**Kick-off: robot vacuum cleaner with mop**

Families with hard floors and low rugs want floors swept and wiped daily without being at home. We need a household robot that does both in one pass. It is a middle-priced product, 100,000 a year.

A dust bin with its own suction fan is a separate project. The user must be able to exchange it, without tools, for whatever carries the water here. It draws up to 2 A at 14.4 V.

Targets:
- Pass under furniture 85 mm above the floor and between chair legs 370 mm apart.
- Weigh no more than 3.8 kg without water.
- Cross door sills 18 mm high.
- Travel at 0.25 m/s or more.
- Sweep to within 25 mm of the point of a room corner.
- Carry 360 ml of water and mop for 3.8 hours on a charge, at a mean draw of 12 W. No dripping when it stands still.
- Notice furniture at a push of 5 N or less, and stop at stair edges.
- Let the user clear hair from everything that turns on the floor, without tools.

It must use our present dock and adapter: 19 V, 0.6 A, two sprung contacts 79 mm apart, 46.5 mm behind the point where the robot's nose stops. A flat battery must be full again overnight, in 8 hours.

Expect dust, grit, hair, wet floors and knocks against furniture.

We are an ordinary appliance maker with a tool room, plastics moulding and an assembly hall. Regular suppliers cover castings, sheet metal, turned and formed metal parts, springs, powder metal, rubber, glass, textiles, woodwork, printing, motors and electronics.

The designer's answer:

**What the floor asks for**

I measure from the floor under the body's centre, with the nose toward -y. Full of water the robot weighs 3.3 + 0.36 = 3.66 kg, or 36 N. The hardest case is the 18 mm sill, because everything under the robot has to get over it. The next is a wet cloth dragged for hours on one battery.

A round body can turn in a corner without catching. I take 330 mm across and 76 mm high. Two driven wheels near the middle, 219 mm apart, let it turn on the spot, and a swivelling caster carries the nose. A single steered wheel could do that only if it swung through 90°, and it would need a steering motor besides.

The brush roller lies just behind the wheel axles. Its frame hangs 3 mm above the floor, so an 18 mm sill under it lifts the body by 15 mm. Wheels fixed to the chassis would then hang in the air. Mine sit on arms that drop 25 mm.

**Wheels that follow the floor**

The obvious drive is a motor in line with each axle. Gearbox and motor with encoder take 13 + 38 = 51 mm, which reaches from the tyre's outer face at x = 119 in to 68. The sweeping mouth ends at 76, so the motor would cut into it. Instead the motor lies on the arm's pivot, ahead of the roller. The closed gear case outboard of the tyre is itself the suspension arm, 51 mm from pivot to axle.

Four spur stages give 26/12 × 34/12 × 36/12 × 33/12 = 50.6:1. From 4,000 rpm that leaves 79 rpm, and a 70 mm tyre then runs at 0.29 m/s. Each wheel is rated at 0.2 N·m, which is 0.2 / 0.035 = 5.7 N of thrust, or 11 N for the pair. I estimate the full water tank at 0.8 kg. Its pad drags with about 8 N × 0.5 = 4 N, so there is thrust left for rugs. Shaft power at the wheel is 0.2 × 8.3 = 1.7 W, from a 3 W motor.

The driver limits the peak to 0.5 N·m. The last gear then sees 0.5 / 0.01155 = 43 N on its teeth, and so gets the coarsest module, 0.7. Acetal and nylon gears alternate through the train. The steel axle runs in two sintered bronze bushes. Its collar passes inward thrust to the longer one, which only its press fit then holds; that needs a push-out test.

A tension spring of 0.9 mm wire with 34 coils has a rate of 0.53 N/mm. Stretched by 25 mm it pulls 13.3 N on a 27.6 mm lever, so the tyre gets 13.3 × 27.6 / 50.9 = 7.2 N with the arm home. At full drop about half remains.

**Sweeping without a fan**

With the water on board there is no suction, so the roller has to throw the dirt. Its motor turns it at 7,800 / 6.23 = 1,250 rpm, and the blade tips move at 2.6 m/s. A 60° ramp leads the dirt through a throat 146 mm wide into a pocket in the tank's nose. The blades just touch the floor, and the bristles press 1.2 mm into it.

Two side brushes turn at 150 rpm and sweep a radius of 76.5 mm. With the nose against one wall and the flank against the other, the point of the corner is 98.4 mm from the hub, so about 22 mm stays unswept. Their drivers limit torque to 0.15 N·m, and the controller stops a snagged brush.

**Water that stops when the robot stops**

A gravity feed is cheaper, but its flow falls with the water level and it keeps dripping at the dock. I use a small peristaltic pump, 1 to 4 ml/min, whose squeezed hose holds the water back. At 1.6 ml/min, 360 ml lasts 3.8 hours. A channel that forks twice feeds four outlets along the pad's front edge by equally long ways.

Tank, pump, dirt pocket and pad form one module in the rear bay, which the dust bin can replace. The tank floats 0.7 mm up and down, so its own weight presses the pad and not the robot's. Two contacts feed the module, and two more tell the controller that the tank is home. The bay's switch carries the fan's 2 A.

**Feeling furniture and edges**

The bumper slides back 4 mm on four posts. Two sprung levers push it forward and pull flags out of light beams when it is hit. Each spring gives about 2 N, which works out at 2 N on the nose at first touch and 3 N at the end of travel. A beam opens after roughly 1.6 mm. The springs can't absorb a full-speed hit: the robot carries ½ × 3.66 × 0.29² = 0.15 J, and they take about 0.01 J. Five infrared eyes behind the bumper's window must slow it beforehand.

Five more eyes look down: one at the nose, and on each side one ahead of the drive wheel and one behind it. The nose eye is about 41 mm ahead of the caster's contact point, which leaves 0.14 s at full speed. Without the rear pair, reversing over an edge wouldn't be seen, and the robot could fall on someone below. They sit between drive wheel and pad, 56 − 6.6 = 49 mm behind the wheels' contact points, which leaves 49 / 290 = 0.17 s, and they stop the robot in reverse.

**Battery, leads and making it**

Four 18650 cells hold 14.4 × 3.2 = 46 Wh. They sit low and forward and put weight on the caster. The main board lies above them with its plugs along the edges. Leads run over the wheel housings, with slack at the arm pivots. The lead of each side's front eye runs on to the rear one. Bumper and camera leads have loops, so they can be plugged in while the top is held up. The battery plug fits no other socket.

At 100,000 a year almost every structural piece is injection moulded:
- PC-ABS for chassis, top and bumper, which take knocks.
- ABS for arm cases, roller housing and frame.
- Polycarbonate for the tank, welded shut.
- Acetal for sliding parts.

Draft, even walls and ribs follow from that. Most small steel shafts are cold headed, and the charging pads are stamped. Motors, pump, cells, camera, switches and connectors are bought.

Wheel modules, side drives and roller unit are built first. Roller unit and side drives go into the chassis from above, wheel modules from below. Then come levers and board, the top with its bumper, battery and caster. The tank slides in, and roller, frame and side brushes come last.

For cleaning, the roller frame opens with two finger latches, and the side brushes and caster pull off. The drive wheels stay in place, but they are open to the fingers from below. The battery needs a screwdriver.

**Check against the brief**

- Height: met, 76.2 mm over the buttons, of 85. Width: met, 330 mm over the body and 358 mm over the soft side brushes, of 370.
- Mass: met, 3.3 kg without water, of 3.8.
- Speed: met, 0.29 m/s against 0.25. Corner: met, 22 mm of 25, with nose and flank touching the walls. A 5 mm gap at the flank would miss it, so wall-following has to be tested.
- Sill: missed on a square edge, to be tested on a rounded one. Nose and bumper clear it at 20.5 mm or more, and the caster's cone leads the edge under the robot. But a 35 mm wheel radius against a square 18 mm edge meets it at 61°, and would need a friction coefficient of 1.8 by itself. Rounded sills are likelier to work. This is the weakest point. Before release the tyres' 2 mm tread blocks must become deeper lugs that hook over the edge instead of relying on friction, and the drive must give more than its 0.5 N·m, because half of 36 N on a lever of √(35² − 17²) = 30.6 mm can take 0.55 N·m. How deep the lugs and how strong the gears must be has to be found by trial on a square 18 mm sill, and the lugs may rumble on hard floors. The model still has the 2 mm tread blocks and the 0.5 N·m drive.
- Water: to be tested. The chamber is 70.5 cm² × 5.3 cm = 374 ml, less about 15 ml for baffles, draft and lid. That is 360 ml at the brim, with no reserve, so the chamber must become a little larger.
- Run time: to be tested. 46.1 / 12 = 3.84 hours leaves 1% in hand. Ageing cells soon lose more than that, so the pack needs larger ones. The roller at its rated 0.06 N·m takes 7.9 W at the shaft, so rugs will shorten the run.
- Dripping: to be tested.
- Touch force: to be tested. It is 2 to 3 N on the nose by calculation, without friction; the flanks aren't worked out.
- Stairs: to be tested, forward and in reverse. The rear eyes leave 0.17 s at full speed before the drive wheels reach the edge; whether the robot keeps its balance with a full tank out over the edge has to be tested.
- Tool-free cleaning: met for roller and side brushes; hair on the drive wheels, and on the caster's roller, which stays in its fork, is to be tested.
- Module exchange: met on this side, with a finger latch and a 2 A feed.
- Dock: met, pads 79 mm apart and 46.5 mm behind the nose.
- Recharge: to be tested. 3.2 Ah / 0.52 A = 6.2 hours, which leaves 1.8 of the 8 for the slow end of the charge, and larger cells will use up part of that. It is meant for nights, not a second run soon after the first.
- Dust, grit and wet floors: not shown. Gear cases are closed, felt guards the side spindles and a cover the board, but the wheel axles have no seal. A run in wet grit must show whether they need one.
- Knocks: not shown. Whatever the eyes miss is hit with 0.15 J, nearly all of it left to the front guide posts, whose strength must be worked out.
- Cost: not costed.

One more open point: the throat's lower edge is only 13.5 mm above the pocket's floor. Beyond about 29 × 169 × 13.5 mm³ = 66 ml, swept dirt can fall back, so the pocket wants emptying after each run. If one run brings more, that edge must be raised.

design.py (build123d, millimetres) builds the pieces and their assembly, and ends with product, the parts list, where each made piece names the folder of its shop programs. Its other words: bodies: what moves as one, the first standing still; joins: how the copies of a body hold; joints: a tree, each at 0 in the pose drawn; stops: copies that meet at the end of a range; couples: gears, screws, belts and cables; followers: pushed along until they touch; rolls: how it runs on the floor; springs: their two ends; cables: drawn only; order: each copy with the way it comes from, and how far; show: about six seconds of the product at work; along: threaded on before the wire is fixed; limbs: a latch, tab or flap that bends as part of its piece; yearly: how many are made in a year; spec: the ratings, loads, sizes and flows of such a product; drives: what moves each axis; tools: tool points with their payload. Part 1 of 4:

FILE: design.py
"""Robot vacuum cleaner, 330 x 76, with its mopping tank in the rear bay: it sweeps and mops. The dust bin that takes turns with the tank carries the suction fan.
It stands on its wheels, the nose toward -y; left and right are as marked on its underside."""

from functools import cache
from itertools import accumulate
from math import acos, asin, copysign, cos, degrees, hypot, pi, radians, sin, tan

from build123d import *


SIDES = {"left": -1, "right": 1}
WALL = 2.5
DRAFT = 0.5
LEAN = tan(radians(DRAFT))
SMALL_DRAFT = 1  # on the low walls of small cases
SEAM = 0.2  # gap round covers
PILOT_S, CLEAR_S, BOSS_S = 1.75, 2.5, 5.2  # for thread-forming screws 2.2
PILOT_L, CLEAR_L, BOSS_L = 2.3, 3.3, 6.2  # for thread-forming screws 2.9

# Chassis
HEIGHT = 76
BELLY = 10  # ground clearance
BODY_R, NOSE_R = 160, 148.5
BEVEL_R, RAMP_R, RAMP_ANGLE = 136, 104, 49
RAMP_TOP = 21.5  # nose and bumper pass over a step of 20
PARTING, RIM_TOP, WING_TOP, CEILING, FENDER_TOP = 24, 34, 62, 70.2, 69.6
RIB = 1.6
STEP, STEP_ANGLE = (137, 8), 30  # where the wings begin
DOME, DOME_R, DOME_Z, HUB_BOSS_R = (95.5, -82), 27.2, 6.5, 17.8
POSTS = [(s * x, y) for x, y in ((60.5, -115), (65, -31), (142.5, 31), (114, 92)) for s in (-1, 1)]
POST_D, POST_TOP = 10, 58.2
PLINTH, PLINTH_Z = (-53.2, 53.2, -132.7, -106.5), 10.8
PLINTH_LEAD = 3  # its front edge rides up on a sill
CHARGE_PADS, CHARGE_PAD, STRIP_T = [(-39.5, -119.5), (39.5, -119.5)], (21, 18), 0.4
TAB_W, TAB_FOLD = 5, 3
REAR_EYE, REAR_EYE_Z = (117, 56), 15  # looks down between drive wheel and mop pad, from a recess in the belly
CLIFF_R, CLIFF_SIZE, CLIFF_FLOOR = 150.7, (29, 9.6), 21.7
LENS_X, LENS_SIZE, LENS_CORNERS = 7, (12.3, 6.9), (3, 1.65)  # its outer end is the rounder, so that it fits one way only
PRISMS, PRISM_ANGLE = 3, 30  # they bend the axes of emitter and receiver 18 degrees inward, to cross at the floor
CLIFFS = [(-75.5, 15), (0, 20.5), (75.5, 15)]  # angle from the nose, underside
SENSOR_BOARD, SENSOR_HOLE, SENSOR_T, SENSOR_EYE, SENSOR_PLUG = (-14, 20, -4.5, 4.5), 17, 1, 6.5, 0
PANEL_ANGLE, PANEL_R, PANEL_W, PANEL_Z = 116, 155.4, 48, 34  # switch panel and speaker
SWITCH_AT, JACK_AT = -7, 13  # along the panel
GRILLE = [(y, z) for y in range(56, 77, 4) for z in range(40, 57, 4)]
TAPE_SENSOR = (-34.5, -137, 27)
RIBS = [  # of the right side: from, to, top
    ((-1, -31), (59, -31), 40), ((71, -31), (76.5, -31), 39), ((-1, -17), (72, -17), 19), ((37.5, -62), (72, -62), 41), ((37.5, -74), (46.5, -74), 26),
    *(((x, -50.4), (x, -17), 30) for x in (8, 30)), ((54, -62), (54, -17), 31), ((37.5, -88), (44, -88), 25), ((44, -88), (57, -110.2), 24),
    *(((101.2, y), (x, y), 33) for x, y in ((144, 56), (136, 72), (118, 104))), ((122.5, 44), (122.5, 102), 32), ((122.5, 40), (137, 33.5), 40), ((132, 26), (137, 28.3), 40), ((148.4, 31), (155.5, 31), 41),
]

# Battery and main board
HATCH_X, HATCH_Y, HATCH_SEAT, HATCH_SINK = 49.6, -49.2, 14, 2.2
HATCH_SCREWS, TONGUE_X = [(-24.7, -94), (24.7, -94)], 45
CELL_D, PACK_L, PACK_Y, PACK_Z, PACK_ROOF = 18.4, 70, -71, 13.2, 51.4  # four 18650 cells
PLUG_NICHE, PACK_PAD = (44, 10), (60, 26, 2)  # room for the pack's plug and a loop of its lead; the foam above it
BOARD, BOARD_Z, BOARD_T = (-66, 66, -106, -40), 58, 1.6
BOARD_SCREWS = [(x, y) for x in (-34, 34) for y in (-86, -57)]
BOARD_TOP = BOARD_Z + BOARD_T
HOOD_TOP, HOOD_T, HOOD_CUP = 67.4, 1.5, 9  # splash cover over the board
SOCKET_DEPTH, SOCKET_H, SOCKET_PITCH = 7.6, 4.8, 2  # JST PH, side entry
SUPPLY_SOCKETS, SUPPLY_SOCKET = ("battery",), dict(pitch=2.5, depth=8.2, high=4.2)  # JST EH, 3 A a pin, two pins each way; the pack's plug fits no other socket
SOCKETS = {  # ways, the edge that it faces, its place along that edge
    **{f"{name} {job}": (ways, name, y) for name in SIDES for job, ways, y in (("wheel", 6, -50), ("drop", 2, -62), ("cliff", 5, -72), ("brush", 2, -82))},
    "roller": (3, "rear", -25), "speaker": (2, "rear", -48), "bay": (5, "rear", -38), "camera": (4, "rear", 0), "battery": (6, "rear", 18), "power": (8, "rear", 44),
    "left beam": (3, "front", -46), "right beam": (3, "front", 31), "tape": (4, "front", -30), "pads": (2, "front", -17), "bumper": (10, "front", 0), "nose cliff": (4, "front", 20),
}

# Top
TOP_R, GLASS_R, GLASS_T, GLASS_ROOM, SHOULDER_Z, SKIRT_Z = 150, 146.2, 3, 1.1, 75, 68
DECK = HEIGHT - GLASS_T
GLUE_R, GLUE_T = (125, 137), 0.8  # the bed of the glass's elastic adhesive
LINER_Z, OPENING_TOP = (65, 67), 65.3
BUTTONS, BUTTON_D, BUTTON_STROKE, KEY_TOP = [(-13, -72), (13, -72)], 17, 0.3, BOARD_TOP + 7
BUTTON_FLANGE = CEILING - 0.5  # clear of the shell, which would else hold the key down
CAMERA, CAMERA_Z, CAMERA_HOLES, WINDOW_D = (0, -10), 60, [(-9.5, 9.5), (9.5, -9.5)], 30

# Bumper
BUMPER_R, BUMPER_Y, BUMPER_WALL, BUMPER_Z, FLANGE_R = 165, -1, 2.5, RAMP_TOP, 154.3
BUMPER_END, BUMPER_STROKE, BUMPER_YAW, LEDGE_R = (163, 12.6), 4, 1.1, 148
STRIP_R, STRIP_SCREW_R, STRIP_SCREWS = 153.5, 159.4, (8.3, 38.5, 64, 88.6)
BAND, BAND_ANGLE, BAND_R, BAND_T = (44, 60), 68, 163.9, 0.8  # infrared window
EYES, EYE_R, EYE_Z = (-50, -22, 0, 22, 50), 157.5, 52
BEACONS, BEACON_GAP = (-12, 12), 5.6  # receivers for dock and remote control, each between two shading ribs
GUIDES, GUIDE_D, TAB_Z = [(-40, -135), (40, -135), (-143, -14), (143, -14)], 6, (64, 66.5)
SLOT_W, GUIDE_WASHER = (6.6, 7.6), 14  # the left slot locates the bumper, and the right one takes up the pitch
ROCK = (2.4, 5.3, 2.2)  # how far its ends can go sideways, back and forward as it rocks on the front posts
LEVER_PIVOT, LEVER_Z, LEVER_H, LEVER_W, LEVER_TIP_ANGLE = (74, -122), 39, 6, 3, 45  # at 45 degrees a lever feels nose and flank alike
LEVER_TAIL, LEVER_EYE, LEVER_POST_D, LEVER_SWING = (49, -131), 4.2, 3.4, (-1, 7)
LEVER_SPRING = dict(outer=5, wire=0.5, length=21.3)
BEAM, BEAM_Z, BEAM_EAR = (38.5, -126), 29.5, 7
FLAG_L, FLAG_LAP, REST_AT = 12, 1.2, 32  # the flag stands so far past the beam, and a hit draws it out; the rest stop's place along its arm

# Gears: module, pinion, wheel, from the motor on
PRESSURE_ANGLE, SHIFT, BACKLASH = radians(20), 0.3, 0.09
WHEEL_STAGES = [(0.5, 12, 26), (0.5, 12, 34), (0.6, 12, 36), (0.7, 12, 33)]  # 50.6 : 1
SIDE_STAGES = [(0.5, 12, 38)] * 3  # 31.8 : 1
ROLLER_STAGES = [(0.7, 12, 44), (0.7, 20, 34)]  # 6.2 : 1
WHEEL_AXES, SIDE_AXES, ROLLER_AXES = ([0, *accumulate(m * (a + b) / 2 for m, a, b in stages)] for stages in (WHEEL_STAGES, SIDE_STAGES, ROLLER_STAGES[::-1]))
PIN_D, PIN_L, GEAR_WEB = 2, 13, 1.8
ARM_PIN_D, ARM_PIN_FLOAT = 2.5, 0.2  # the journal between a pin's two ends
PRESS, PIN_PRESS, BUSH_PRESS = 0.04, 0.02, 0.08  # on the diameter; a press fit in plastic also has a knurl, a shoulder or a blind seat
RUN, GEAR_RUN, BUSH_RUN, PIN_PLAY = 0.2, 0.15, 0.05, 0.1  # on the diameter

# Wheel modules; an arm's own x runs from its pivot to the axle, its z outward
TYRE_D, TYRE_W, TRACK, TREAD_BLOCKS, TREAD_DEPTH, RIM_D = 70, 19, 219, 18, 2, 60
PIVOT_Y, PIVOT_Z, DROP = -44.3, 30, 25
ARM_X, ARM_L, ARM_FLOOR, ARM_SPLIT, ARM_ROOF, ARM_W = 119.8, WHEEL_AXES[-1], 1.6, 7.7, 11.6, 13.4
ARM_ANGLE = degrees(asin((TYRE_D / 2 - PIVOT_Z) / ARM_L))
ARM_SWING = ARM_ANGLE - degrees(asin((TYRE_D / 2 - DROP - PIVOT_Z) / ARM_L))
AXLE_Y = PIVOT_Y + ARM_L * cos(radians(ARM_ANGLE))
ARM_RADII = (14.2, 10, 11.3, 13.7, 14.6)
ARM_SCREWS = [(-10.2, 0), (27, 13), (27, -13), (43, -14.2)]
INNER_ROW, OUTER_ROW = (1.8, 6.2), (6.8, 11.4)  # the two planes of gears
SLEEVE_D, SLEEVE_L, SADDLES = 28.2, 25.5, (94.6, 116.6)
TRUNNION_D, TRUNNION_L, TRUNNION_WALL = 7, 3.3, 1.5  # the pivot's outer end, on the arm's lid; it takes the spring's pull
LUG_L, LUG_W, LUG_T, SPRING_POST = 28.5, 6, 3.6, (131.2, 25.5)
AXLE_D, AXLE_HEX, JOURNAL_D = 6, 5, 4
AXLE_COLLAR, AXLE_FLOAT = (8, 1.5), 0.15  # it bears inward thrust on the long bush
LONG_BUSH, BUSH_FLANGE, SHORT_BUSH, SHOULDER_T = (9, 7), (11.5, 1.5), (7, 3), 1  # outside and length; the shoulder that a short bush stops on
WELL_X, WELL_Y, ARM_WELL = (97.5, 121), (-33.3, 42.8), (136.5, 22.3)
ARM_BAY, ARM_BAY_ROOF = (78, 133.9, -59.2, -29.6), 50.6
FENDER_LIP = 45  # where the wall between motor and tyre ends
COVER, COVER_SEAT = (73.5, -65, -19.5), 19.6
COVER_SCREWS = [(91.6, -60, 12.2), (79.4, -26.4, 12.2), (127.2, -66, 16.2), (137.2, -38, 16.2)]
FINGER, FINGER_T = (0.5, 4, 28), 3  # on the arm's case: its faces behind the pivot at full drop, and its length
DROP_SWITCH, DROP_PRESS, DROP_STROKE = (116.4, -36.1), 2, 2.5  # the finger presses it only in the last 4 of the drop
WHEEL_MOTOR = dict(d=24.4, length=31, shaft=2, reach=7.5, boss=6.4, holes=17, screw=2.5)  # 370 can

# Side brushes; a drive's own x runs from the brush toward its motor
BRUSH, BRUSH_TURNS, BRUSH_LEAD, BRUSH_Z = (102.5, -90), (150, -90), 2.5, 4
HUB_D, SPOKE_L, SPOKE_W, SPOKE_H, BRUSH_R = 23, 30, 6.5, 3.6, 76.5
TUFT_ROOT, TUFT_RAKE, TUFT_LANDS = 20, 6, 52  # free, the tips would hang 3 under the floor
SIDE_Z, SIDE_TOP, SIDE_LID, SIDE_R, SIDE_ROWS, SIDE_FACE = 20, 32.4, 34.4, 12.6, (22.2, 25.6, 29), 3
SIDE_EARS, SIDE_SCREWS = [(21, -16.6), (21, 16.6)], [(8, -14), (8, 14)]
SPINDLE_HEX, COLLAR_TOP, SPINDLE_D, FELT_D = 4.8, 11, 6, 13
HEX_TOP, FELT_T, BRUSH_RING, BRUSH_RING_Z = 7.6, 2.5, (4, 1.5), 9.2  # an O-ring keeps the brush on
SIDE_MOTOR = dict(d=32, length=19.5, shaft=2, reach=8, boss=6.2, holes=17, screw=2)  # 500 can

# Roller
ROLLER_X, ROLLER_Y, ROLLER_Z, ROLLER_L = 2.5, 21, 19.4, 144
CORE_R, BLADE_R, BRISTLE_R, BLADE_T, BLADE_V, BLADE_TURN = 11, 19.5, 20.6, 1.2, 3, 16  # the blades wipe the floor, and it bends the bristles by 1.2
BENT_R = ROLLER_Z + 0.2  # the bristles are drawn as the floor holds them, and the tunnel has room for their free length
BRISTLE_V, BRISTLE_TURN, TUFT_PITCH = 33, -24, 3.8
FRAME, FRAME_Z, FRAME_TOP, MOUTH = (-82.6, 93.4, -5, 51.4), 3, 5, (-71.3, 76.3, 2.7, 37.7)
FRAME_SCREWS = [(ROLLER_X + 43.6 * k, 45) for k in (-1.5, -0.5, 0.5, 1.5)]
FRAME_SEAT = FRAME_Z + 1.9
LATCHES, WIRES, WIRE_D, WIRE_Y = (ROLLER_X - 42, ROLLER_X + 42), 25, 0.8, (-0.5, 42.3)
LIP_T, HOOK_REACH, BARB, FRAME_STOP = 1, 1.2, 0.9, 58.5
BARB_Z, SPRING_TOP, SPRING_T, SPRING_GAP = 7.2, 14.8, 1.1, 2.3  # the barbs lie just above the finger tab, and so move 1.4 as it closes the gap
WIRE_Z = FRAME_TOP + LIP_T + WIRE_D / 2
TUNNEL_R, TUNNEL_X, HOUSING_Z, THROAT = 21.2, (-75, 93.2), 22, (-70.6, 75.6, 22.5, 48)
CHUTE_FOOT, CHUTE_ANGLE, SILL_Y = (38.6, 7.65), 60, 48.4  # the ramp is a tangent to the roller, and aims through the throat
HOUSING_EARS, HOUSING_PILOTS = [(-16, -10), (34, -10), (84, -10)], [(33, 45.5), (-6, 16)]
CAP_X, DOG, DOG_L, ROLLER_SHAFT = 77.2, 9, 7, (-135.5, 6.1)
DRIVE_ANGLE, DRIVE_FLOOR, DRIVE_ROOF, DRIVE_W, DRIVE_RADII = 135, 2, 14.3, 16.3, (14.3, 18.3, 14.6)
DRIVE_ROWS, DRIVE_SCREWS = ((3.4, 8), (8.4, 13)), [(33.5, -15.5), (33.5, 15.5), (-1, 16.6)]
ROLLER_MOTOR = dict(d=27.7, length=47, shaft=2.3, reach=10, boss=10, holes=16, screw=2.5)  # 395 can
BEARING_685, BEARING_Z, SEAT_D, DRIVE_SHAFT = (5, 11, 5), -2, 5.007, (-11, 16)  # the seat is m5
PEG_END_D = 4.5  # with its knurl it passes through the bearing

# Caster
CASTER_Y, CASTER_WELL_D, CASTER_ROOF, TRAIL, CASTER_D, CASTER_W = -118, 48, 35, 8, 22, 21
STEM_D, STEM_COLLAR, STEM_Z, SOCKET_TOP, CASTER_AXLE = 4, 7, (26.5, 49.5), 47, (2.5, 36)
STEM_RING, STEM_RING_Z = (3.2, 0.7), SOCKET_TOP + 0.6

# Tank
BAY_X, TANK_X, TANK_Y, TANK_Z, TANK_TOP, LID_X = 99.9, 98.6, 52.4, 6, 62.1, 103
TANK_FLOAT = 0.7  # it can sink and rise so far in the bay, so that its own weight presses the pad
SEAL_T, SEAL_W, SEAL_SINK, COVER_SINK = 3, 4.5, 0.9, 0.6
PLATE_R, PAD_R, PAD_Y, PAD_T, BINDING = 162, 161.3, 66.3, 4, 4
DOOR_X, HINGE_Y, HINGE_Z, KNUCKLE_X = 84.5, 56.6, 10.4, 57
DOOR_PLAY = 0.7  # at each side
CATCH_W, CATCH_T, CATCH_Z, CATCH_BARB, KEEPER_Y = 10, 1.3, 57.4, 0.8, (64.5, 66)  # a tongue on the door clicks behind a rib of the lid
NOSE_PITS, NOSE_PIT_D = [(83.5, 63.3), (89, 63.3)], 3
POCKET_Y, WATER_X, FILLER, FILLER_D = 84, 57.5, (-39, 106), 13  # 360 ml
CONTACT_X, CONTACT_Z, CONTACT_D, TAIL_D = -92, (29, 37, 45, 53), 5, 1.6  # pump, its return, sense, return
BLOCK_Y, BLOCK_RIB, BLOCK_LEAD = 45, 7, 1  # the back of the bay's contact block, and the rib of the top shell that it leans on
PUMP, PUMP_Z, PUMP_EAR, PUMP_PORT, NIPPLE_Y, DRAIN = (-78.1, 117), 20, 14, 5, 94.5, (-76, 131)
SUMP, SUMP_D, SUMP_PRESS = FILLER, 4, 0.09  # its strainer is reached through the filler
PUMP_COVER_SCREWS, PUMP_COVER_SEAT = [(-90.5, 98), (-65.6, 134)], TANK_TOP - 1.2
OUTLET_Y, OUTLET_D, OUTLETS, ROW_PITCH = 77, 1.2, (-105, -35, 35, 105), 6
PATCHES, PATCH = [(-112, 93), (112, 93), (-45, 135), (45, 135)], (24, 16)
LATCH_X, LATCH_Y, LATCH_Z, LATCH_STROKE, LATCH_SEAT = 15, (143.5, 155.5), 46, 3.6, 38


# ---------------------------------------------------------------- sketches and features


def rect(x0, x1, y0, y1, r=0):
    with BuildSketch() as outline:
        with Locations(((x0 + x1) / 2, (y0 + y1) / 2)):
            if r:
                RectangleRounded(abs(x1 - x0), abs(y1 - y0), r)
            else:
                Rectangle(abs(x1 - x0), abs(y1 - y0))
    return outline.sketch


def disc(d, *centres):
    with BuildSketch() as outline:
        with Locations(*([c[:2] for c in centres] or [(0, 0)])):
            Circle(d / 2)
    return outline.sketch


def bar(a, b, width):
    """A round-ended bar from centre to centre."""
    with BuildSketch() as outline:
        SlotCenterPoint(((a[0] + b[0]) / 2, (a[1] + b[1]) / 2), b, width)
    return outline.sketch


def poly(*corners):
    """A polygon; a corner's third number is its radius."""
    with BuildSketch() as outline:
        Polygon(*(c[:2] for c in corners), align=None)
        for x, y, r in (c for c in corners if len(c) > 2):
            fillet(outline.vertices().sort_by_distance((x, y, 0))[0], r)
    return outline.sketch


def hexagon(across_flats):
    with BuildSketch() as outline:
        RegularPolygon(across_flats / 2, 6, major_radius=False)
    return outline.sketch


def grown(sketch, amount):
    if not amount:
        return sketch
    with BuildSketch() as outline:
        add(sketch)
        offset(amount=amount, kind=Kind.INTERSECTION)
    return outline.sketch


def prism(sketch, start, end, slope=DRAFT, on=Plane.XY):
    """The sketch extruded from one level to another; it narrows on the way by its draft."""
    base = on.offset(start)
    way = base.z_dir * copysign(1, end - start)
    solids = [Solid.extrude(base * face, way * abs(end - start)) for face in sketch.faces()]
    if slope:
        solids = [s.draft([f for f in s.faces() if abs(f.normal_at().dot(way)) < 0.5], Plane(base.origin, z_dir=way), slope) for s in solids]
    return solids


def pad(sketch, start, end, slope=DRAFT, on=Plane.XY):
    add(prism(sketch, start, end, slope, on))


def pocket(sketch, start, end, slope=DRAFT, on=Plane.XY):
    add(prism(sketch, start, end, slope, on), mode=Mode.SUBTRACT)


def waisted(sketch, bottom, parting, top, slope=DRAFT):
    """The sketch extruded both ways from a parting line, with draft."""
    with BuildPart() as body:
        add(prism(sketch, parting, bottom, slope) + prism(sketch, parting, top, slope))
    return body.part


def spun(*corners, at=(0, 0)):
    """A profile of (radius, z) revolved about an upright axis."""
    with BuildPart() as body:
        revolve(Plane.YZ * poly(*corners), Axis.Z)
    return body.part.solid().moved(Pos(*at))


def both(points):
    """The points of the right side, and their mirror images before them."""
    return [(s * p[0], *p[1:]) for s in (-1, 1) for p in points]


def mirrored(part, plane):
    with BuildPart() as image:
        add(part)
        mirror(about=plane, mode=Mode.REPLACE)
    return image.part


def round_at(angle, r, y=0):
    """The point at an angle from the nose."""
    return r * sin(radians(angle)), y - r * cos(radians(angle))


def facing(angle, r, z=0, y=0):
    """A place at an angle from the nose, with its -y outward."""
    return Location((*round_at(angle, r, y), z), (0, 0, angle))


def teeth(module, count, shift, turn=0):
    """Involute spur teeth, the first at the angle turn."""
    pitch = module * count / 2
    base, tip, root = pitch * cos(PRESSURE_ANGLE), pitch + module * (1 + shift), pitch - module * (1.25 - shift)
    foot = max(base, root)

    def flank(r, k, side):
        roll = acos(min(base / r, 1))
        half = (pi / 2 + 2 * shift * tan(PRESSURE_ANGLE) - BACKLASH) / count + tan(PRESSURE_ANGLE) - PRESSURE_ANGLE - tan(roll) + roll
        return Vector(r, 0).rotate(Axis.Z, turn + 360 * k / count + side * degrees(half))

    edges = []
    for k in range(count):
        edges += [Edge.make_three_point_arc(*(flank(r, k, side) for r in (foot, (foot + tip) / 2, tip))) for side in (-1, 1)]
        gap = [flank(foot, k, 1), *([flank(root, k, 1), flank(root, k + 1, -1)] if base > root else []), flank(foot, k + 1, -1)]
        edges += [Edge.make_line(flank(tip, k, -1), flank(tip, k, 1)), *(Edge.make_line(a, b) for a, b in zip(gap, gap[1:]))]
    return Face(Wire(edges))


def pinion_teeth(stage):
    return teeth(stage[0], stage[1], SHIFT)


def wheel_teeth(stage, toward=180):
    return teeth(stage[0], stage[2], -SHIFT, toward + 180 / stage[2])


# ---------------------------------------------------------------- chassis


def ahead_of(point, back=0):
    """The plan ahead of two lines that slant back and outward through a point and its mirror image."""
    x, y = point[0], point[1] + back
    run = [(x + d, y + d * tan(radians(STEP_ANGLE))) for d in (STEP[0] - x - 12, 60)]
    return poly(*run, (run[1][0], -220), (-run[1][0], -220), *[(-a, b) for a, b in run[::-1]])


def flank_of(r, inset):
    """The upper corners of a round wall's profile: its outside leans in above the parting, its inside leans out."""
    top = CEILING + inset
    return [(r - inset * 1.1 + LEAN * 50, top)] if inset else [(r, PARTING), (r - LEAN * 50, top)]


@cache
def hull(inset=0):
    """The chassis's outside as one solid; with an inset, the room that lies so far inside it."""
    side = inset * 1.1
    rise = (RAMP_TOP - BELLY) / (NOSE_R - RAMP_R)
    with BuildPart() as gap:  # where the bumper moves
        add(spun((BEVEL_R - 4.9 - inset / 4, BELLY - 2 + inset), (NOSE_R - 0.05 - side, 17 + inset * 0.55), *flank_of(NOSE_R, inset), (NOSE_R - 3, 80), (175, 80), (175, BELLY - 2)))
        plan = ahead_of(STEP, side * 1.15)
        add(prism(plan, 0, 90) if inset else waisted(plan, 0, PARTING, 90, -DRAFT), mode=Mode.INTERSECT)
    with BuildPart() as ramp:
        add(spun((RAMP_R - 5, BELLY + inset - 5 * rise), (BODY_R, BELLY + inset + (BODY_R - RAMP_R) * rise), (BODY_R, BELLY - 3), (RAMP_R - 5, BELLY - 3)))
        add(prism(poly((0, 0), round_at(RAMP_ANGLE, 260), round_at(-RAMP_ANGLE, 260)), 0, 40, 0), mode=Mode.INTERSECT)
    with BuildPart() as plinth:
        pad(grown(rect(*PLINTH, 3), -inset), PLINTH_Z + inset, PARTING + 2, -1)
        y, z = PLINTH[2] + PLINTH_LEAD + inset * tan(radians(22.5)), PLINTH_Z + inset
        pocket(poly((y + 1, z - 1), (y - 6, z + 6), (y - 6, z - 1)), 2 * PLINTH[0], 2 * PLINTH[1], 0, Plane.YZ)
    with BuildPart() as body:
        add(spun((0, BELLY + inset), (BEVEL_R - inset / 4, BELLY + inset), (BODY_R - side, PARTING - 1 + inset * 0.6), *flank_of(BODY_R, inset), (0, CEILING + inset)))
        add([gap.part, ramp.part], mode=Mode.SUBTRACT)
        for at in both([DOME]):
            add(spun((0, DOME_Z + inset), (17 - inset / 4, DOME_Z + inset, 25 - inset), (DOME_R - 0.1 - side, BELLY + 0.4 + inset * 0.93), *flank_of(DOME_R, inset), (0, CEILING + inset), at=at))
        for at in both([BRUSH]):
            add(spun((0, DOME_Z - 0.3 + inset), (13.5 - inset / 3, DOME_Z - 0.3 + inset), (HUB_BOSS_R - 0.1 - side, BELLY - 0.3 + inset / 2), *flank_of(HUB_BOSS_R, inset), (0, CEILING + inset), at=at))
        add(plinth.part)
    return body.part


def cliff_outline(more=0):
    x, y = CLIFF_SIZE[0] / 2 + more, CLIFF_SIZE[1] / 2 + more
    return rect(-x, x, -y, y, 3 + more)


def lens_outline(more=0):
    x, y = LENS_SIZE[0] / 2 + more, LENS_SIZE[1] / 2 + more
    outer, inner = (r + more for r in LENS_CORNERS)
    return poly((-x, -y, outer), (x, -y, inner), (x, y, inner), (-x, y, outer))


LENSES = [Rot(0, 0, turn) * Pos(-LENS_X, 0) for turn in (0, 180)]
REAR_EYES = [Location((s * REAR_EYE[0], REAR_EYE[1], 0), (0, 0, 90 - 90 * s)) for s in (-1, 1)]  # their screws are outboard


def hatch_outline(more=0):
    return (rect(-HATCH_X - more, HATCH_X + more, -120, HATCH_Y + more, 1.5 + more) & disc(2 * (RAMP_R - 0.5 + more))) - disc(CASTER_WELL_D + 0.4 - 6 * more, (0, CASTER_Y))


def cover_outline(more=0):
    """The right wheel cover in plan; outboard it runs out through the rim."""
    x, front, rear = COVER[0] - more, COVER[1] - more, COVER[2] + more
    ear_x, ear_y = COVER_SCREWS[2][0] - 6 - more, COVER_SCREWS[2][1] - 5.5 - more
    plan = poly((x, front), (ear_x, front), (ear_x, ear_y, 4 + more / 2), (155, ear_y), (155, WELL_Y[0] + more), (WELL_X[0] + 2 * more, WELL_Y[0] + more), (WELL_X[0] + 2 * more, rear), (x, rear, 7 + more))
    return plan if more > 1 else plan - facing(CLIFFS[2][0], CLIFF_R) * rect(-14.8 + more, 16, -12, 5.1 - more, 2.5)


@cache
def wells(more=0):
    """All that is sunk into the chassis from below; with more, the same with its walls."""
    x0, x1, y0, y1 = ARM_BAY
    pack = rect(-PACK_L / 2 - 1 - more, PACK_L / 2 + 1 + more, PACK_Y - 19.3 - more, PACK_Y + 19.3 + more, 2 + more)
    with BuildPart() as fender:
        pad(disc(TYRE_D + 3.6 + 2 * more, (AXLE_Y, TYRE_D / 2)) + rect(-50, 60, 0, TYRE_D / 2 + more), 80, 140, 0, Plane.YZ)
        add(prism(rect(WELL_X[0] - more, WELL_X[1] + more, WELL_Y[0] - more, WELL_Y[1] + more, 1.5 + more), 5, FENDER_TOP if more > 1 else 80), mode=Mode.INTERSECT)
    with BuildPart() as slot:  # the arm's trunnion slides up it, and turns in its crown
        wall = min(more, TRUNNION_WALL)
        r = (TRUNNION_D + RUN) / 2 + wall
        section = disc(2 * r) + poly((r, 0), (-r, 0), (-r - 0.3, 5 - PIVOT_Z), (r + 0.3, 5 - PIVOT_Z))
        pad(Pos(PIVOT_Y, PIVOT_Z) * section, x1 - 1, NOSE_R, 0, Plane.YZ)
        add(prism(rect(x0, ARM_X + ARM_W + TRUNNION_L + 0.6 + wall, y0, y1), 5, ARM_BAY_ROOF), mode=Mode.INTERSECT)
        if more > 1:  # its wall runs into the rim
            pad(rect(x1, NOSE_R, PIVOT_Y - 2 * r, PIVOT_Y + 3), 5, RIM_TOP - 1)
    with BuildPart() as wheel:
        plan = rect(x0 - more, x1 + more, y0 - more, y1 + more, 1.5 + more) + rect(ARM_X - 1 - more, ARM_WELL[0] + more, WELL_Y[0] + 0.5 - more, ARM_WELL[1] + more, 1.5 + more)
        pad(plan if more > 1 else plan - disc(BOSS_S + 0.2 - more, COVER_SCREWS[0]), 5, ARM_BAY_ROOF + more)
        add([fender.part, slot.part])
        pad(rect(*WELL_X, y1 - 1, y1 + 2), 5, FENDER_LIP)
        pad(cover_outline(SEAM + more), 5, COVER_SEAT + more)
    return [
        *wheel.solids(),
        *mirrored(wheel.part, Plane.YZ).solids(),
        *prism(disc(CASTER_WELL_D + 2 * more, (0, CASTER_Y)), 5, CASTER_ROOF + more),
        *prism(hatch_outline(SEAM + more), 5, HATCH_SEAT + more),
        *prism(pack + rect(0, PLUG_NICHE[0] + more, PACK_Y - PLUG_NICHE[1] - more, PACK_Y + PLUG_NICHE[1] + more, 1 + more), 5, PACK_ROOF + more),
        *prism(disc(POST_D + 1.8 * more, *POSTS), 5, POST_TOP - WALL + more * 1.45),
        *prism(rect(-BAY_X - more, BAY_X + more, FRAME[3] - 0.2 - more, 200, 1 + more), 5, WING_TOP if more else 80),
    ]


def grille_pins():
    return prism(disc(2.2, *GRILLE), -BODY_R, -136, 0, Plane.YZ)


def side_place(s):
    return Location((s * BRUSH[0], BRUSH[1], 0), (0, 0, 90 + 90 * s))


def placed(place, *point):
    return tuple((place * Pos(*point)).position)


SIDE_BOSSES = [placed(side_place(s), x, y, SIDE_TOP - 2) for s in (-1, 1) for x, y in SIDE_EARS]
BEAM_BOSSES = both([(BEAM[0], BEAM[1] + BEAM_EAR, BEAM_Z)])
HOUSING_BOSSES = [(x, y, HOUSING_Z - 1) for x, y in HOUSING_EARS]
CONTACT_BOSS = (CONTACT_X, 40.5, 22)
LEVER_TOP, SPRING_POST_TOP = LEVER_Z + LEVER_H / 2 + 0.3, 62.4
BAY_ROOF_TOP = ARM_BAY_ROOF + WALL
LUG_SLOT = (BAY_ROOF_TOP - PIVOT_Z) * tan(radians(ARM_SWING / 2)) + LUG_W / 2 / cos(radians(ARM_SWING / 2))
SPRING_Y = LEVER_TAIL[1] + LEVER_EYE / 2
LEVER_POST = (LEVER_TAIL[0], SPRING_Y + LEVER_SPRING["length"] + LEVER_POST_D / 2)
FLAG_ROOT = Vector(BEAM[0], BEAM[1] - FLAG_L) - Vector(LEVER_PIVOT)
LEVER_REST = placed(Pos(*LEVER_PIVOT) * Rot(0, 0, LEVER_SWING[0]) * Plane((0, 0, 0), x_dir=FLAG_ROOT).location, REST_AT, -LEVER_W, 0)


@cache
def make_chassis():
    large = [*SIDE_BOSSES, *HOUSING_BOSSES, *((x, y, BOARD_Z) for x, y in BOARD_SCREWS), *((x, y, LEVER_TOP) for x, y in both([LEVER_PIVOT])), *((x, y, SPRING_POST_TOP) for x, y in both([SPRING_POST]))]
    small = [*BEAM_BOSSES, CONTACT_BOSS, TAPE_SENSOR]
    panels = [facing(s * PANEL_ANGLE, PANEL_R) for s in (-1, 1)]
    with BuildPart() as room:
        add(hull(WALL))
        add(prism(ahead_of(STEP, -0.01), RIM_TOP, 80, -DRAFT) + prism(rect(-180, 180, -180, 180), WING_TOP, 81, 0))
        add(wells(WALL), mode=Mode.SUBTRACT)
        bosses = [s for x, y, z in large for s in prism(disc(5.8, (x, y)), z, 5, -DRAFT)]
        bosses += [s for x, y, z in small for s in prism(disc(4.8, (x, y)), z, 5, -DRAFT)]
        bosses += [s for x, y, z in both(COVER_SCREWS) for s in prism(disc(BOSS_S, (x, y)), z + 12, COVER_SEAT, -DRAFT)]
        bosses += prism(disc(BOSS_S, *HATCH_SCREWS), 21.5, 5, -DRAFT) + prism(disc(8.4, (0, CASTER_Y)), SOCKET_TOP, CASTER_ROOF, -DRAFT)
        bosses += [s for x, y in both([LEVER_PIVOT]) for s in prism(rect(x - 4.4, x + 4.4, y - 0.6, y + 0.6) + rect(x - 0.6, x + 0.6, y - 4.4, y + 4.4), LEVER_Z - LEVER_H / 2 - 0.2, 5, -DRAFT)]
        bosses += prism(disc(LEVER_W, *both([LEVER_REST])), LEVER_Z + 2, 5, -DRAFT)  # the levers rest on them while the bumper is off
        bosses += prism(disc(LEVER_POST_D + 1.2, *both([LEVER_POST])), LEVER_Z - 2.8, 5, -DRAFT) + prism(disc(LEVER_POST_D, *both([LEVER_POST])), LEVER_Z - 2.8, LEVER_Z + 5)
        bosses += prism(disc(3.4, *both([(54, -62)])), BOARD_Z, 5, -DRAFT)  # props under the main board
        rear_eye = (rect(-16, CLIFF_SIZE[0] / 2, -CLIFF_SIZE[1] / 2, CLIFF_SIZE[1] / 2), rect(13, SENSOR_HOLE, -1.2, 1.2), disc(BOSS_S, (SENSOR_HOLE, 0)))  # it runs into the bay's wall
        bosses += [s for place in REAR_EYES for plan in rear_eye for s in prism(place * plan, RIM_TOP, 5, -DRAFT)]
        bosses += prism(disc(2, *both([(DROP_SWITCH[0] + d, DROP_SWITCH[1] + 1.2) for d in (-3.25, 3.25)])), BAY_ROOF_TOP + 5.5, ARM_BAY_ROOF, 0)
        bosses += [s for a, b, top in RIBS for k in (-1, 1) for s in prism(bar((k * a[0], a[1]), (k * b[0], b[1]), RIB - 0.3), top, 5, -DRAFT)]
        bosses += [s for x, y, z in BEAM_BOSSES for s in prism(rect(x - 0.7, x + 0.7, BEAM[1] - 2.5, y), z, 5, -DRAFT)]
        for place in panels:  # sill and two grooved posts
            bosses += prism(place * rect(-PANEL_W / 2, PANEL_W / 2, 0.3, 1.9), PANEL_Z, 5, -DRAFT)
            bosses += [s for k in (-1, 1) for s in prism(place * (rect(k * 21, k * 25.8, 2.5, 3.9) + rect(k * 24.4, k * 25.8, -3, 3.9)), WING_TOP - 2, 5, -DRAFT)]
        add(bosses, mode=Mode.SUBTRACT)
    with BuildPart() as saddles:  # of the right wheel bay; the inner one has a shoulder for the sleeve's end
        for x0, x1 in ((SADDLES[0] - 1.9, SADDLES[0] + 2.1), (SADDLES[1], SADDLES[1] + 2.4)):
            pad(rect(x0, x1, ARM_BAY[2] - 0.5, ARM_BAY[3] + 0.3), ARM_BAY_ROOF + 1, PIVOT_Z + 3)
        for x, d in ((SADDLES[0] - 1.9, WHEEL_MOTOR["d"] + 1.2), (SADDLES[0] - 0.5, SLEEVE_D), (SADDLES[1], SLEEVE_D + 0.3)):
            pocket(disc(d, (PIVOT_Y, PIVOT_Z)), x, ARM_X, 0, Plane.YZ)
    with BuildPart() as chassis:
        add(hull())
        add(room.part, mode=Mode.SUBTRACT)
        add(wells(), mode=Mode.SUBTRACT)
        # In the wheel bays: screw bosses, saddles for the motor sleeve, and the stop that carries the robot
        hanging = [s for x, y, z in both(COVER_SCREWS) for s in prism(disc(BOSS_S - 0.1, (x, y)), COVER_SEAT + 1, z + 1.6)]
        for s in (-1, 1):
            hanging += prism(rect(s * (ARM_X + 1.5), s * (ARM_X + 5), AXLE_Y - 3, AXLE_Y + 3), ARM_BAY_ROOF + 1, TYRE_D / 2 + ARM_RADII[-1], 0)
        add([*hanging, *saddles.solids(), *mirrored(saddles.part, Plane.YZ).solids()])
        # Cliff sensor pockets on the rim
        for angle, z in CLIFFS:
            place = facing(angle, CLIFF_R)
            add([waisted(place * cliff_outline(), z, PARTING, RIM_TOP), *prism(place * (disc(BOSS_S, (SENSOR_HOLE, 0)) + rect(13, SENSOR_HOLE, -1.2, 4)), PARTING, RIM_TOP)])
        cuts = [s for place in REAR_EYES for s in prism(place * rect(-12, 12, -3.2, 3.2, 1), 5, REAR_EYE_Z)]
        for place, z in [(facing(angle, CLIFF_R), z) for angle, z in CLIFFS] + [(place, REAR_EYE_Z) for place in REAR_EYES]:
            cuts += [s for at in LENSES for s in prism(place * at * lens_outline(0.1), RIM_TOP, CLIFF_FLOOR)]  # the black wall between them shades the receiver
            cuts += prism(place * disc(PILOT_S, (SENSOR_HOLE, 0)), RIM_TOP, RIM_TOP - 7)
            cuts += prism(place * (rect(-11, -2, -2.5, 2.5, 0.5) + rect(3, 10.5, -2.5, 2.5, 0.5)), z - 1, CLIFF_FLOOR + 1)
        # Openings
        cuts += prism(rect(FRAME[0] - 0.4, FRAME[1] + 0.4, FRAME[2] - 0.1, 60, 1), 5, WING_TOP + 1, 0)
        foot = [(12.1, 5), (12.1, BELLY + 1.3), (13.4, BELLY + WALL + 0.1)]  # of the roller's drive
        cuts += prism(Pos(ROLLER_Y, 0) * poly(*foot, *((-y, z) for y, z in foot[::-1])), TUNNEL_X[0] - DRIVE_W - 0.5, FRAME[0], 0, Plane.YZ)
        cuts += prism(rect(CONTACT_X - 4, CONTACT_X + 4, 46, 56), WING_TOP + 1, CONTACT_BOSS[2])
        cuts += prism(panels[1] * rect(-20, 20, -8, 0.2), WING_TOP + 1, PANEL_Z + 1.5)
        cuts += grille_pins()
        cuts += prism(disc(11, *both([BRUSH])), 5, 12, 0) + prism(disc(STEM_D + RUN, (0, CASTER_Y)), CASTER_ROOF - 1, SOCKET_TOP + 1, 0)
        cuts += prism(disc(STEM_D + 1, (0, CASTER_Y)), CASTER_ROOF, CASTER_ROOF + 0.8, 30)  # lead-in
        cuts += prism(rect(PLUG_NICHE[0] - 5.2, PLUG_NICHE[0] - 0.5, PACK_Y - 9, PACK_Y + 15), BOARD_Z, 41)  # battery lead
        cuts += prism(rect(-LID_X - 0.5, LID_X + 0.5, 48, 170), WING_TOP + 1, TANK_TOP - TANK_FLOAT, 0)
        for s in (-1, 1):
            cuts += prism(rect(s * (TONGUE_X - 3.3), s * (TONGUE_X + 3.3), HATCH_Y - 5, HATCH_Y + 4.5), 20, BELLY + WALL, 0)
            cuts += prism(rect(s * (WELL_X[0] + 1), s * (WELL_X[1] - 1), AXLE_Y - 17, AXLE_Y + 17), 66, 75, 0)
            cuts += prism(rect(s * (ARM_X + ARM_W - LUG_T - 0.6), s * (ARM_X + ARM_W + 0.25), PIVOT_Y - LUG_SLOT - 1, PIVOT_Y + LUG_SLOT), ARM_BAY_ROOF - 0.01, BAY_ROOF_TOP + 1, 0)
            cuts += prism(rect(s * (ARM_X - 0.4), s * (ARM_X + FINGER_T + 0.4), ARM_BAY[2] + 1.2, PIVOT_Y + FINGER[1] + 0.5), ARM_BAY_ROOF - 0.01, BAY_ROOF_TOP + 1, 0)
            cuts += prism(rect(s * 80, s * 91, -55, -34, 2), ARM_BAY_ROOF - 1, BAY_ROOF_TOP + 1, 0)  # motor lead
        for x, y in CHARGE_PADS:
            cuts += [s for k in (-1, 1) for s in prism(rect(x + k * (CHARGE_PAD[0] / 2 - 0.5), x + k * (CHARGE_PAD[0] / 2 + 1.2), y - TAB_W / 2 - 0.2, y + TAB_W / 2 + 0.2), 5, RAMP_TOP, 0)]
        # Screw holes
        cuts += [s for x, y, z in large for s in prism(disc(PILOT_L, (x, y)), z, z - 8.3)]
        cuts += [s for x, y, z in small for s in prism(disc(PILOT_S, (x, y)), z, z - 6)]
        cuts += [s for x, y, z in both(COVER_SCREWS) for s in prism(disc(PILOT_S, (x, y)), z + 1.6, z + 10.5)]
        cuts += prism(disc(PILOT_S, *HATCH_SCREWS), HATCH_SEAT, 20) + prism(disc(CLEAR_L, *POSTS), POST_TOP - 4, POST_TOP + 2, 0) + prism(disc(BOSS_L + 0.4, *POSTS), POST_TOP + 2, POST_TOP)
        # Label recess
        cuts += prism(rect(-51, 51, -37.5, -26, 1.5), 5, BELLY + 0.3, 0)
        add(cuts, mode=Mode.SUBTRACT)
    return chassis.part


def skin(outline, thickness=2):
    """The piece of the chassis's underside that lies in an outline."""
    with BuildPart() as plate:
        pad(outline, 5, COVER_SEAT - 0.3, 0)
        add(hull(), mode=Mode.INTERSECT)
        add(hull(thickness), mode=Mode.SUBTRACT)
    return plate.part


@cache
def make_right_wheel_cover():
    outline = cover_outline()
    with BuildPart() as fittings:
        for x, y, z in COVER_SCREWS:
            pad(disc(7.2, (x, y)), z + 1.6, 5, -SMALL_DRAFT)
        for x, d, rear, top in ((SADDLES[0], SLEEVE_D, WELL_Y[0] + 2.6, PIVOT_Z - 6), (SADDLES[1], SLEEVE_D + 0.3, WELL_Y[0] - 0.3, 19)):
            pad(rect(x + 0.7, x + 2.7, ARM_BAY[2] + 1.2, rear), 5, top)
            pocket(disc(d, (PIVOT_Y, PIVOT_Z)), x + 0.5, x + 2.9, 0, Plane.YZ)
        add(prism(outline, 0, 40, 0), mode=Mode.INTERSECT)
        add(hull(), mode=Mode.INTERSECT)
    with BuildPart() as cover:
        add([skin(outline), fittings.part])
        for x, y, z in COVER_SCREWS:
            add(prism(disc(4.6, (x, y)), z, 5, -SMALL_DRAFT) + prism(disc(CLEAR_S, (x, y)), 5, z + 2, 0), mode=Mode.SUBTRACT)
    return cover.part


def make_left_wheel_cover():
    return mirrored(make_right_wheel_cover(), Plane.YZ)


def make_battery_hatch():
    with BuildPart() as hatch:
        pad(hatch_outline(), BELLY, BELLY + 2, 0)
        pad(disc(7.6, *HATCH_SCREWS), BELLY + 2, HATCH_SEAT)
        for x in (-24, 0, 24):
            pad(rect(x - 0.7, x + 0.7, PACK_Y - 16, PACK_Y + 16), BELLY + 2, PACK_Z)
        for x in (-TONGUE_X, TONGUE_X):
            pad(poly((HATCH_Y - 3.4, BELLY + 1), (HATCH_Y, BELLY + 1), (HATCH_Y, BELLY + WALL + 0.1), (HATCH_Y + 3, BELLY + WALL + 0.1), (HATCH_Y + 3, HATCH_SEAT), (HATCH_Y - 3.4, HATCH_SEAT)), x - 3, x + 3, 0, Plane.YZ)
        pocket(disc(5, *HATCH_SCREWS), BELLY, BELLY + HATCH_SINK)
        pocket(disc(CLEAR_S, *HATCH_SCREWS), BELLY, HATCH_SEAT, 0)
        pocket(rect(-32, 32, -86, -55.5, 2), BELLY, BELLY + 0.3, 0)  # rating label
    return hatch.part


def make_battery_pad():
    with BuildPart() as foam:
        pad(rect(-PACK_PAD[0] / 2, PACK_PAD[0] / 2, -PACK_PAD[1] / 2, PACK_PAD[1] / 2, 2), 0, PACK_PAD[2], 0)
    return foam.part


def make_charging_pad(folded=True):
    """Its face is z = 0. Two tabs go up through the floor, and are folded inward there."""
    half, t, r = CHARGE_PAD[0] / 2, STRIP_T, 0.4
    floor = t + WALL
    x = half + 0.4
    with BuildPart() as plate:
        pad(rect(-half, half, -CHARGE_PAD[1] / 2, CHARGE_PAD[1] / 2, 1.5), 0, t, 0)
        if folded:
            tab = poly((half - 1, 0), (x + t + 0.2, 0, r + t), (x + t + 0.2, floor + t, r + t), (x + 0.6 - TAB_FOLD, floor + t), (x + 0.6 - TAB_FOLD, floor), (x + 0.2, floor, r), (x + 0.2, t, r), (half - 1, t))
        else:
            tab = poly((half - 1, 0), (x + t + 0.2, 0, r + t), (x + t + 0.2, floor + TAB_FOLD - 0.25), (x + 0.2, floor + TAB_FOLD - 0.25), (x + 0.2, t, r), (half - 1, t))
        with PolarLocations(0, 2):
            pad(tab, -TAB_W / 2, TAB_W / 2, 0, Plane.XZ)
    return plate.part


def make_cliff_lens():
    """An infrared-clear cup over an emitter or a receiver; its rim is z = 0, and the prisms on its floor bend the light toward +x."""
    depth, wall = RIM_TOP - CLIFF_FLOOR, 1.05
    floor, pitch = 1.1 - depth, (LENS_SIZE[0] - 2 * wall) / PRISMS
    run = pitch - 0.05
    tooth = Pos(-pitch / 2, floor) * poly((0, 0), (pitch, 0), (run, run * tan(radians(PRISM_ANGLE))))
    with BuildPart() as room:
        pad(lens_outline(-wall), 0, floor)
        with GridLocations(pitch, 0, PRISMS, 1):
            pocket(tooth, -LENS_SIZE[1], LENS_SIZE[1], 0, Plane.XZ)
    with BuildPart() as lens:
        pad(lens_outline(), 0, -depth)
        add(room.part, mode=Mode.SUBTRACT)
    return lens.part


def make_sensor_board():
    with BuildPart() as board:
        pad(rect(*SENSOR_BOARD, 1), 0, SENSOR_T, 0)
        pocket(disc(2.4, (SENSOR_HOLE, 0)), 0, SENSOR_T, 0)
    return board.part


def make_main_board():
    with BuildPart() as board:
        pad(rect(*BOARD, 3), 0, BOARD_T, 0)
        pocket(disc(3.2, *BOARD_SCREWS), 0, BOARD_T, 0)
    return board.part


def make_switch_panel():
    """Its outer face is z = 0, and its lower edge y = 0."""
    top = WING_TOP - PANEL_Z
    with BuildPart() as panel:
        pad(rect(-PANEL_W / 2, PANEL_W / 2, 0, top, 1), -2, 0, 0)
        pocket(rect(SWITCH_AT - 9.6, SWITCH_AT + 9.6, top / 2 - 6.45, top / 2 + 6.45) + disc(8.2, (JACK_AT, top / 2)), -2, 0, 0)
    return panel.part


# ---------------------------------------------------------------- top


def shoulder(r, bottom, inset):
    """The profile of a round wall that turns inward at the top, on its outside or so far inside it."""
    top = SHOULDER_Z - inset
    return (r - inset, bottom), (r - inset - LEAN * (top - bottom), top, 4.5 - inset)


@cache
def cap(inset=0):
    """The top shell's outside as one solid; with an inset, the room that lies so far inside it."""
    with BuildPart() as wings:
        add(spun((0, WING_TOP - inset), *shoulder(BODY_R - 0.3, WING_TOP - inset, inset), (TOP_R - 2.6 + inset, SHOULDER_Z - inset), (TOP_R - 2.7 + inset, DECK - 0.1 - inset), (0, DECK - 0.1 - inset)))
        add(prism(ahead_of(STEP, 0.4 + inset * 1.15), WING_TOP - 3, 80, -DRAFT), mode=Mode.SUBTRACT)
        pocket(disc(2 * (TOP_R - 2.5 - inset)), 50, 80, 0)
    with BuildPart() as body:
        low = SKIRT_Z - inset
        if inset:
            add(spun((0, WING_TOP - inset), (TOP_R - inset, WING_TOP - inset), (TOP_R - inset - 0.1, DECK - inset), (0, DECK - inset)))
        else:
            add(spun((0, low), (TOP_R, low), (TOP_R - 0.1, HEIGHT - 0.6), (TOP_R - 0.9, HEIGHT), (GLASS_R + GLASS_ROOM, HEIGHT), (GLASS_R + GLASS_ROOM, DECK), (0, DECK)))
        add(wings.part)
    return body.part

@cache
def make_top_shell():
    inset = DECK - CEILING
    with BuildPart() as ribs:
        for x in (-80, -48, -16, 16, 48, 80):
            pad(rect(x - 0.8, x + 0.8, TANK_Y, 160), SHOULDER_Z, LINER_Z[1])
        for y in (TANK_Y + 0.7, 80, 106, 132):
            pad(rect(-LID_X + 2, LID_X - 2, y - 0.8, y + 0.8), SHOULDER_Z, LINER_Z[1])
        for s in (-1, 1):
            pad(rect(s * (LID_X - 2.7), s * (LID_X - 1.3), TANK_Y - 1, 130), SHOULDER_Z, LINER_Z[1])
            pad(rect(s * 49.3, s * 50.7, -150, TANK_Y + 0.5), SHOULDER_Z, SKIRT_Z + 0.3)
            pad(facing(s * PANEL_ANGLE, PANEL_R) * rect(-0.7, 0.7, -5, 6), SHOULDER_Z, WING_TOP + 0.1)
        for _, y in POSTS[0:4:2]:
            pad(rect(-150, 150, y - 0.7, y + 0.7), SHOULDER_Z, SKIRT_Z + 0.3)
        add(cap(1), mode=Mode.INTERSECT)
    with BuildPart() as shell:
        add(cap())
        add(cap(inset), mode=Mode.SUBTRACT)
        pocket(rect(-LID_X - 0.5, LID_X + 0.5, 100, 170), 60, OPENING_TOP, 0)
        add(ribs.part)
        top = CEILING + 0.5
        add(prism(disc(BOSS_L, *POSTS), POST_TOP, top, -DRAFT) + prism(disc(GUIDE_D, *GUIDES), TAB_Z[0] - 0.3, top, -DRAFT) + prism(disc(BOSS_S, *[(CAMERA[0] + x, CAMERA[1] + y) for x, y in CAMERA_HOLES]), CAMERA_Z + 1.2, top, -DRAFT))
        for x, y in GUIDES:  # the bumper's tabs slide under these
            pad(rect(x - copysign(9, x), x + copysign(6, x), y - 0.7, y + 0.7), top, TAB_Z[1] + 0.2)
        pad(disc(WINDOW_D - 8, CAMERA), top, CEILING - 3)
        pad(disc(3, *both([DROP_SWITCH])), top, BAY_ROOF_TOP + 6.1)  # they keep the drop switches on their pegs
        pad(rect(CONTACT_X - RIB / 2, CONTACT_X + RIB / 2, BLOCK_Y - BLOCK_RIB, BLOCK_Y), top, CONTACT_Z[-1])  # it backs the bay's contacts against their springs
        chamfer(shell.faces().sort_by(Axis.Z)[0].edges().sort_by(Axis.Y)[-1], BLOCK_LEAD)
        holes = prism(disc(PILOT_L, *POSTS), POST_TOP, CEILING) + prism(disc(PILOT_L, *GUIDES), TAB_Z[0] - 0.3, CEILING + 1.2)
        holes += prism(disc(PILOT_S, *[(CAMERA[0] + x, CAMERA[1] + y) for x, y in CAMERA_HOLES]), CAMERA_Z + 1.2, CEILING)
        holes += prism(disc(BUTTON_D + 0.5, *BUTTONS), CEILING - 0.1, HEIGHT, 0) + prism(disc(WINDOW_D - 11.5, CAMERA), DECK, CEILING - 3, 0)
        holes += [s for k in (-1, 1) for s in prism(rect(k * WELL_X[0], k * WELL_X[1], AXLE_Y - 12, AXLE_Y + 12, 2), CEILING - 0.1, TYRE_D + 1.2, 0)]
        holes += prism(disc(2 * GLUE_R[1]) - disc(2 * GLUE_R[0]), DECK, DECK - GLUE_T, SMALL_DRAFT)
        add(holes, mode=Mode.SUBTRACT)
    return shell.part


def make_bay_roof():
    """Welded to the top shell's ribs; it keeps the tank's lips down, and splashes out."""
    with BuildPart() as roof:
        pad((disc(2 * (BODY_R - 3.6)) & rect(-LID_X, LID_X, TANK_Y - 4, 200, 2)) - rect(-10, 10, LATCH_Y[1] - 5, 170, 1), *LINER_Z, 0)
        chamfer(roof.edges().group_by(Axis.Z)[0].filter_by(GeomType.CIRCLE).sort_by(SortBy.LENGTH)[-2:], 0.8)
        tongue = rect(-15.1, 15.1, 80.9, 105.1, 2)  # it locates the roof between the ribs
        pad(tongue - grown(tongue, -1.2), LINER_Z[1], LINER_Z[1] + 1.2, 0)
    return roof.part


def make_board_cover():
    """Its skirt stands above the plugs; the board's screws go through four cups."""
    outline, under = rect(*BOARD, 3), HOOD_TOP - HOOD_T
    with BuildPart() as cover:
        pad(outline, BOARD_TOP + SOCKET_H + 0.3, HOOD_TOP)
        pocket(grown(outline, -HOOD_T), BOARD_TOP + SOCKET_H + 0.3, under)
        pad(disc(HOOD_CUP, *BOARD_SCREWS), under, BOARD_TOP)
        pocket(disc(HOOD_CUP - 2.6, *BOARD_SCREWS), HOOD_TOP, BOARD_TOP + HOOD_T)
        pocket(disc(CLEAR_L, *BOARD_SCREWS) + disc(8, *BUTTONS), BOARD_TOP, HOOD_TOP, 0)
    return cover.part


def make_top_glass():
    """It lies on the deck, and a ring of elastic adhesive in the deck's groove holds it."""
    with BuildPart() as glass:
        add(spun((0, DECK), (GLASS_R, DECK), (GLASS_R, HEIGHT - 0.5), (GLASS_R - 0.5, HEIGHT), (0, HEIGHT)))
        pocket(disc(BUTTON_D + 2 * GLASS_ROOM, *BUTTONS) + disc(WINDOW_D + 2 * GLASS_ROOM, CAMERA), DECK, HEIGHT, 0)
    return glass.part


def make_camera_window():
    """It lies on z = 0, with a spigot in the shell's opening."""
    bore = (WINDOW_D - 11.5) / 2
    return spun((0, 0.8), (bore - 1.2, 0.8), (bore - 1.2, -1), (bore - 0.1, -1), (bore - 0.1, 0), (WINDOW_D / 2, 0), (WINDOW_D / 2, GLASS_T, 0.8), (0, GLASS_T))


def make_button():
    r = BUTTON_D / 2
    with BuildPart() as button:
        add(spun((0, HEIGHT + 0.2), (r - 0.05, HEIGHT + 0.2, 1), (r, BUTTON_FLANGE), (r + 1.6, BUTTON_FLANGE), (r + 1.6, BUTTON_FLANGE - 1.2), (r - 1.3, BUTTON_FLANGE - 1.2), (r - 1.4, HEIGHT - 1.4), (0, HEIGHT - 1.4)))
        pad(disc(6), HEIGHT - 1.4, KEY_TOP - 2)
        pocket(disc(3.5 - PRESS), KEY_TOP - 2, KEY_TOP, 0)  # a light push fit; the flange under the shell keeps it on the key's stem
        pocket(disc(2.6), KEY_TOP, HEIGHT - 1.4)
    return button.part


# ---------------------------------------------------------------- bumper


def bumper_ring(r0, r1):
    return disc(2 * r1, (0, BUMPER_Y)) - disc(2 * r0, (0, BUMPER_Y))


def bumper_sector(angle):
    return poly((0, BUMPER_Y), *(round_at(a, 260, BUMPER_Y) for a in (angle, angle / 3, -angle / 3, -angle)))


def eye_place(angle):
    """A sensor board's place behind the bumper's window, its underside outward."""
    return facing(angle, EYE_R, EYE_Z, BUMPER_Y) * Rot(-90 - DRAFT, 0, 0)


STRIP_HOLES = [round_at(a, STRIP_SCREW_R, BUMPER_Y) for a in STRIP_SCREWS]
STRIP_TOP = BUMPER_Z + 2.2


@cache
def band_steel():
    """The recess of the infrared window and the sensors' openings, as they are drawn out toward the front."""
    reach = BUMPER_R * sin(radians(BAND_ANGLE)) + 0.3
    with BuildPart() as steel:
        pad(rect(-reach, reach, BAND[0] - 0.2, BAND[1] + 0.2), 0, 200, 0, Plane.XZ)
        pocket(disc(2 * BAND_R, (0, BUMPER_Y)), 0, 80, 0)
    with BuildPart() as eyes:
        for angle in EYES:
            x, across = round_at(angle, BUMPER_R - BUMPER_WALL)[0], cos(radians(angle))
            for s in (-1, 1):
                pad(rect(x + s * 2.4 * across, x + s * 11 * across, EYE_Z - 3, EYE_Z + 3), 0, 200, 0, Plane.XZ)
        for angle in BEACONS:
            x = round_at(angle, BUMPER_R - BUMPER_WALL)[0]
            pad(rect(x - 2.3, x + 2.3, EYE_Z - 3, EYE_Z + 3), 0, 200, 0, Plane.XZ)
        pocket(disc(2 * (BUMPER_R - BUMPER_WALL - 1), (0, BUMPER_Y)), 0, 80, 0)
        add(steel.part)
    return eyes.part
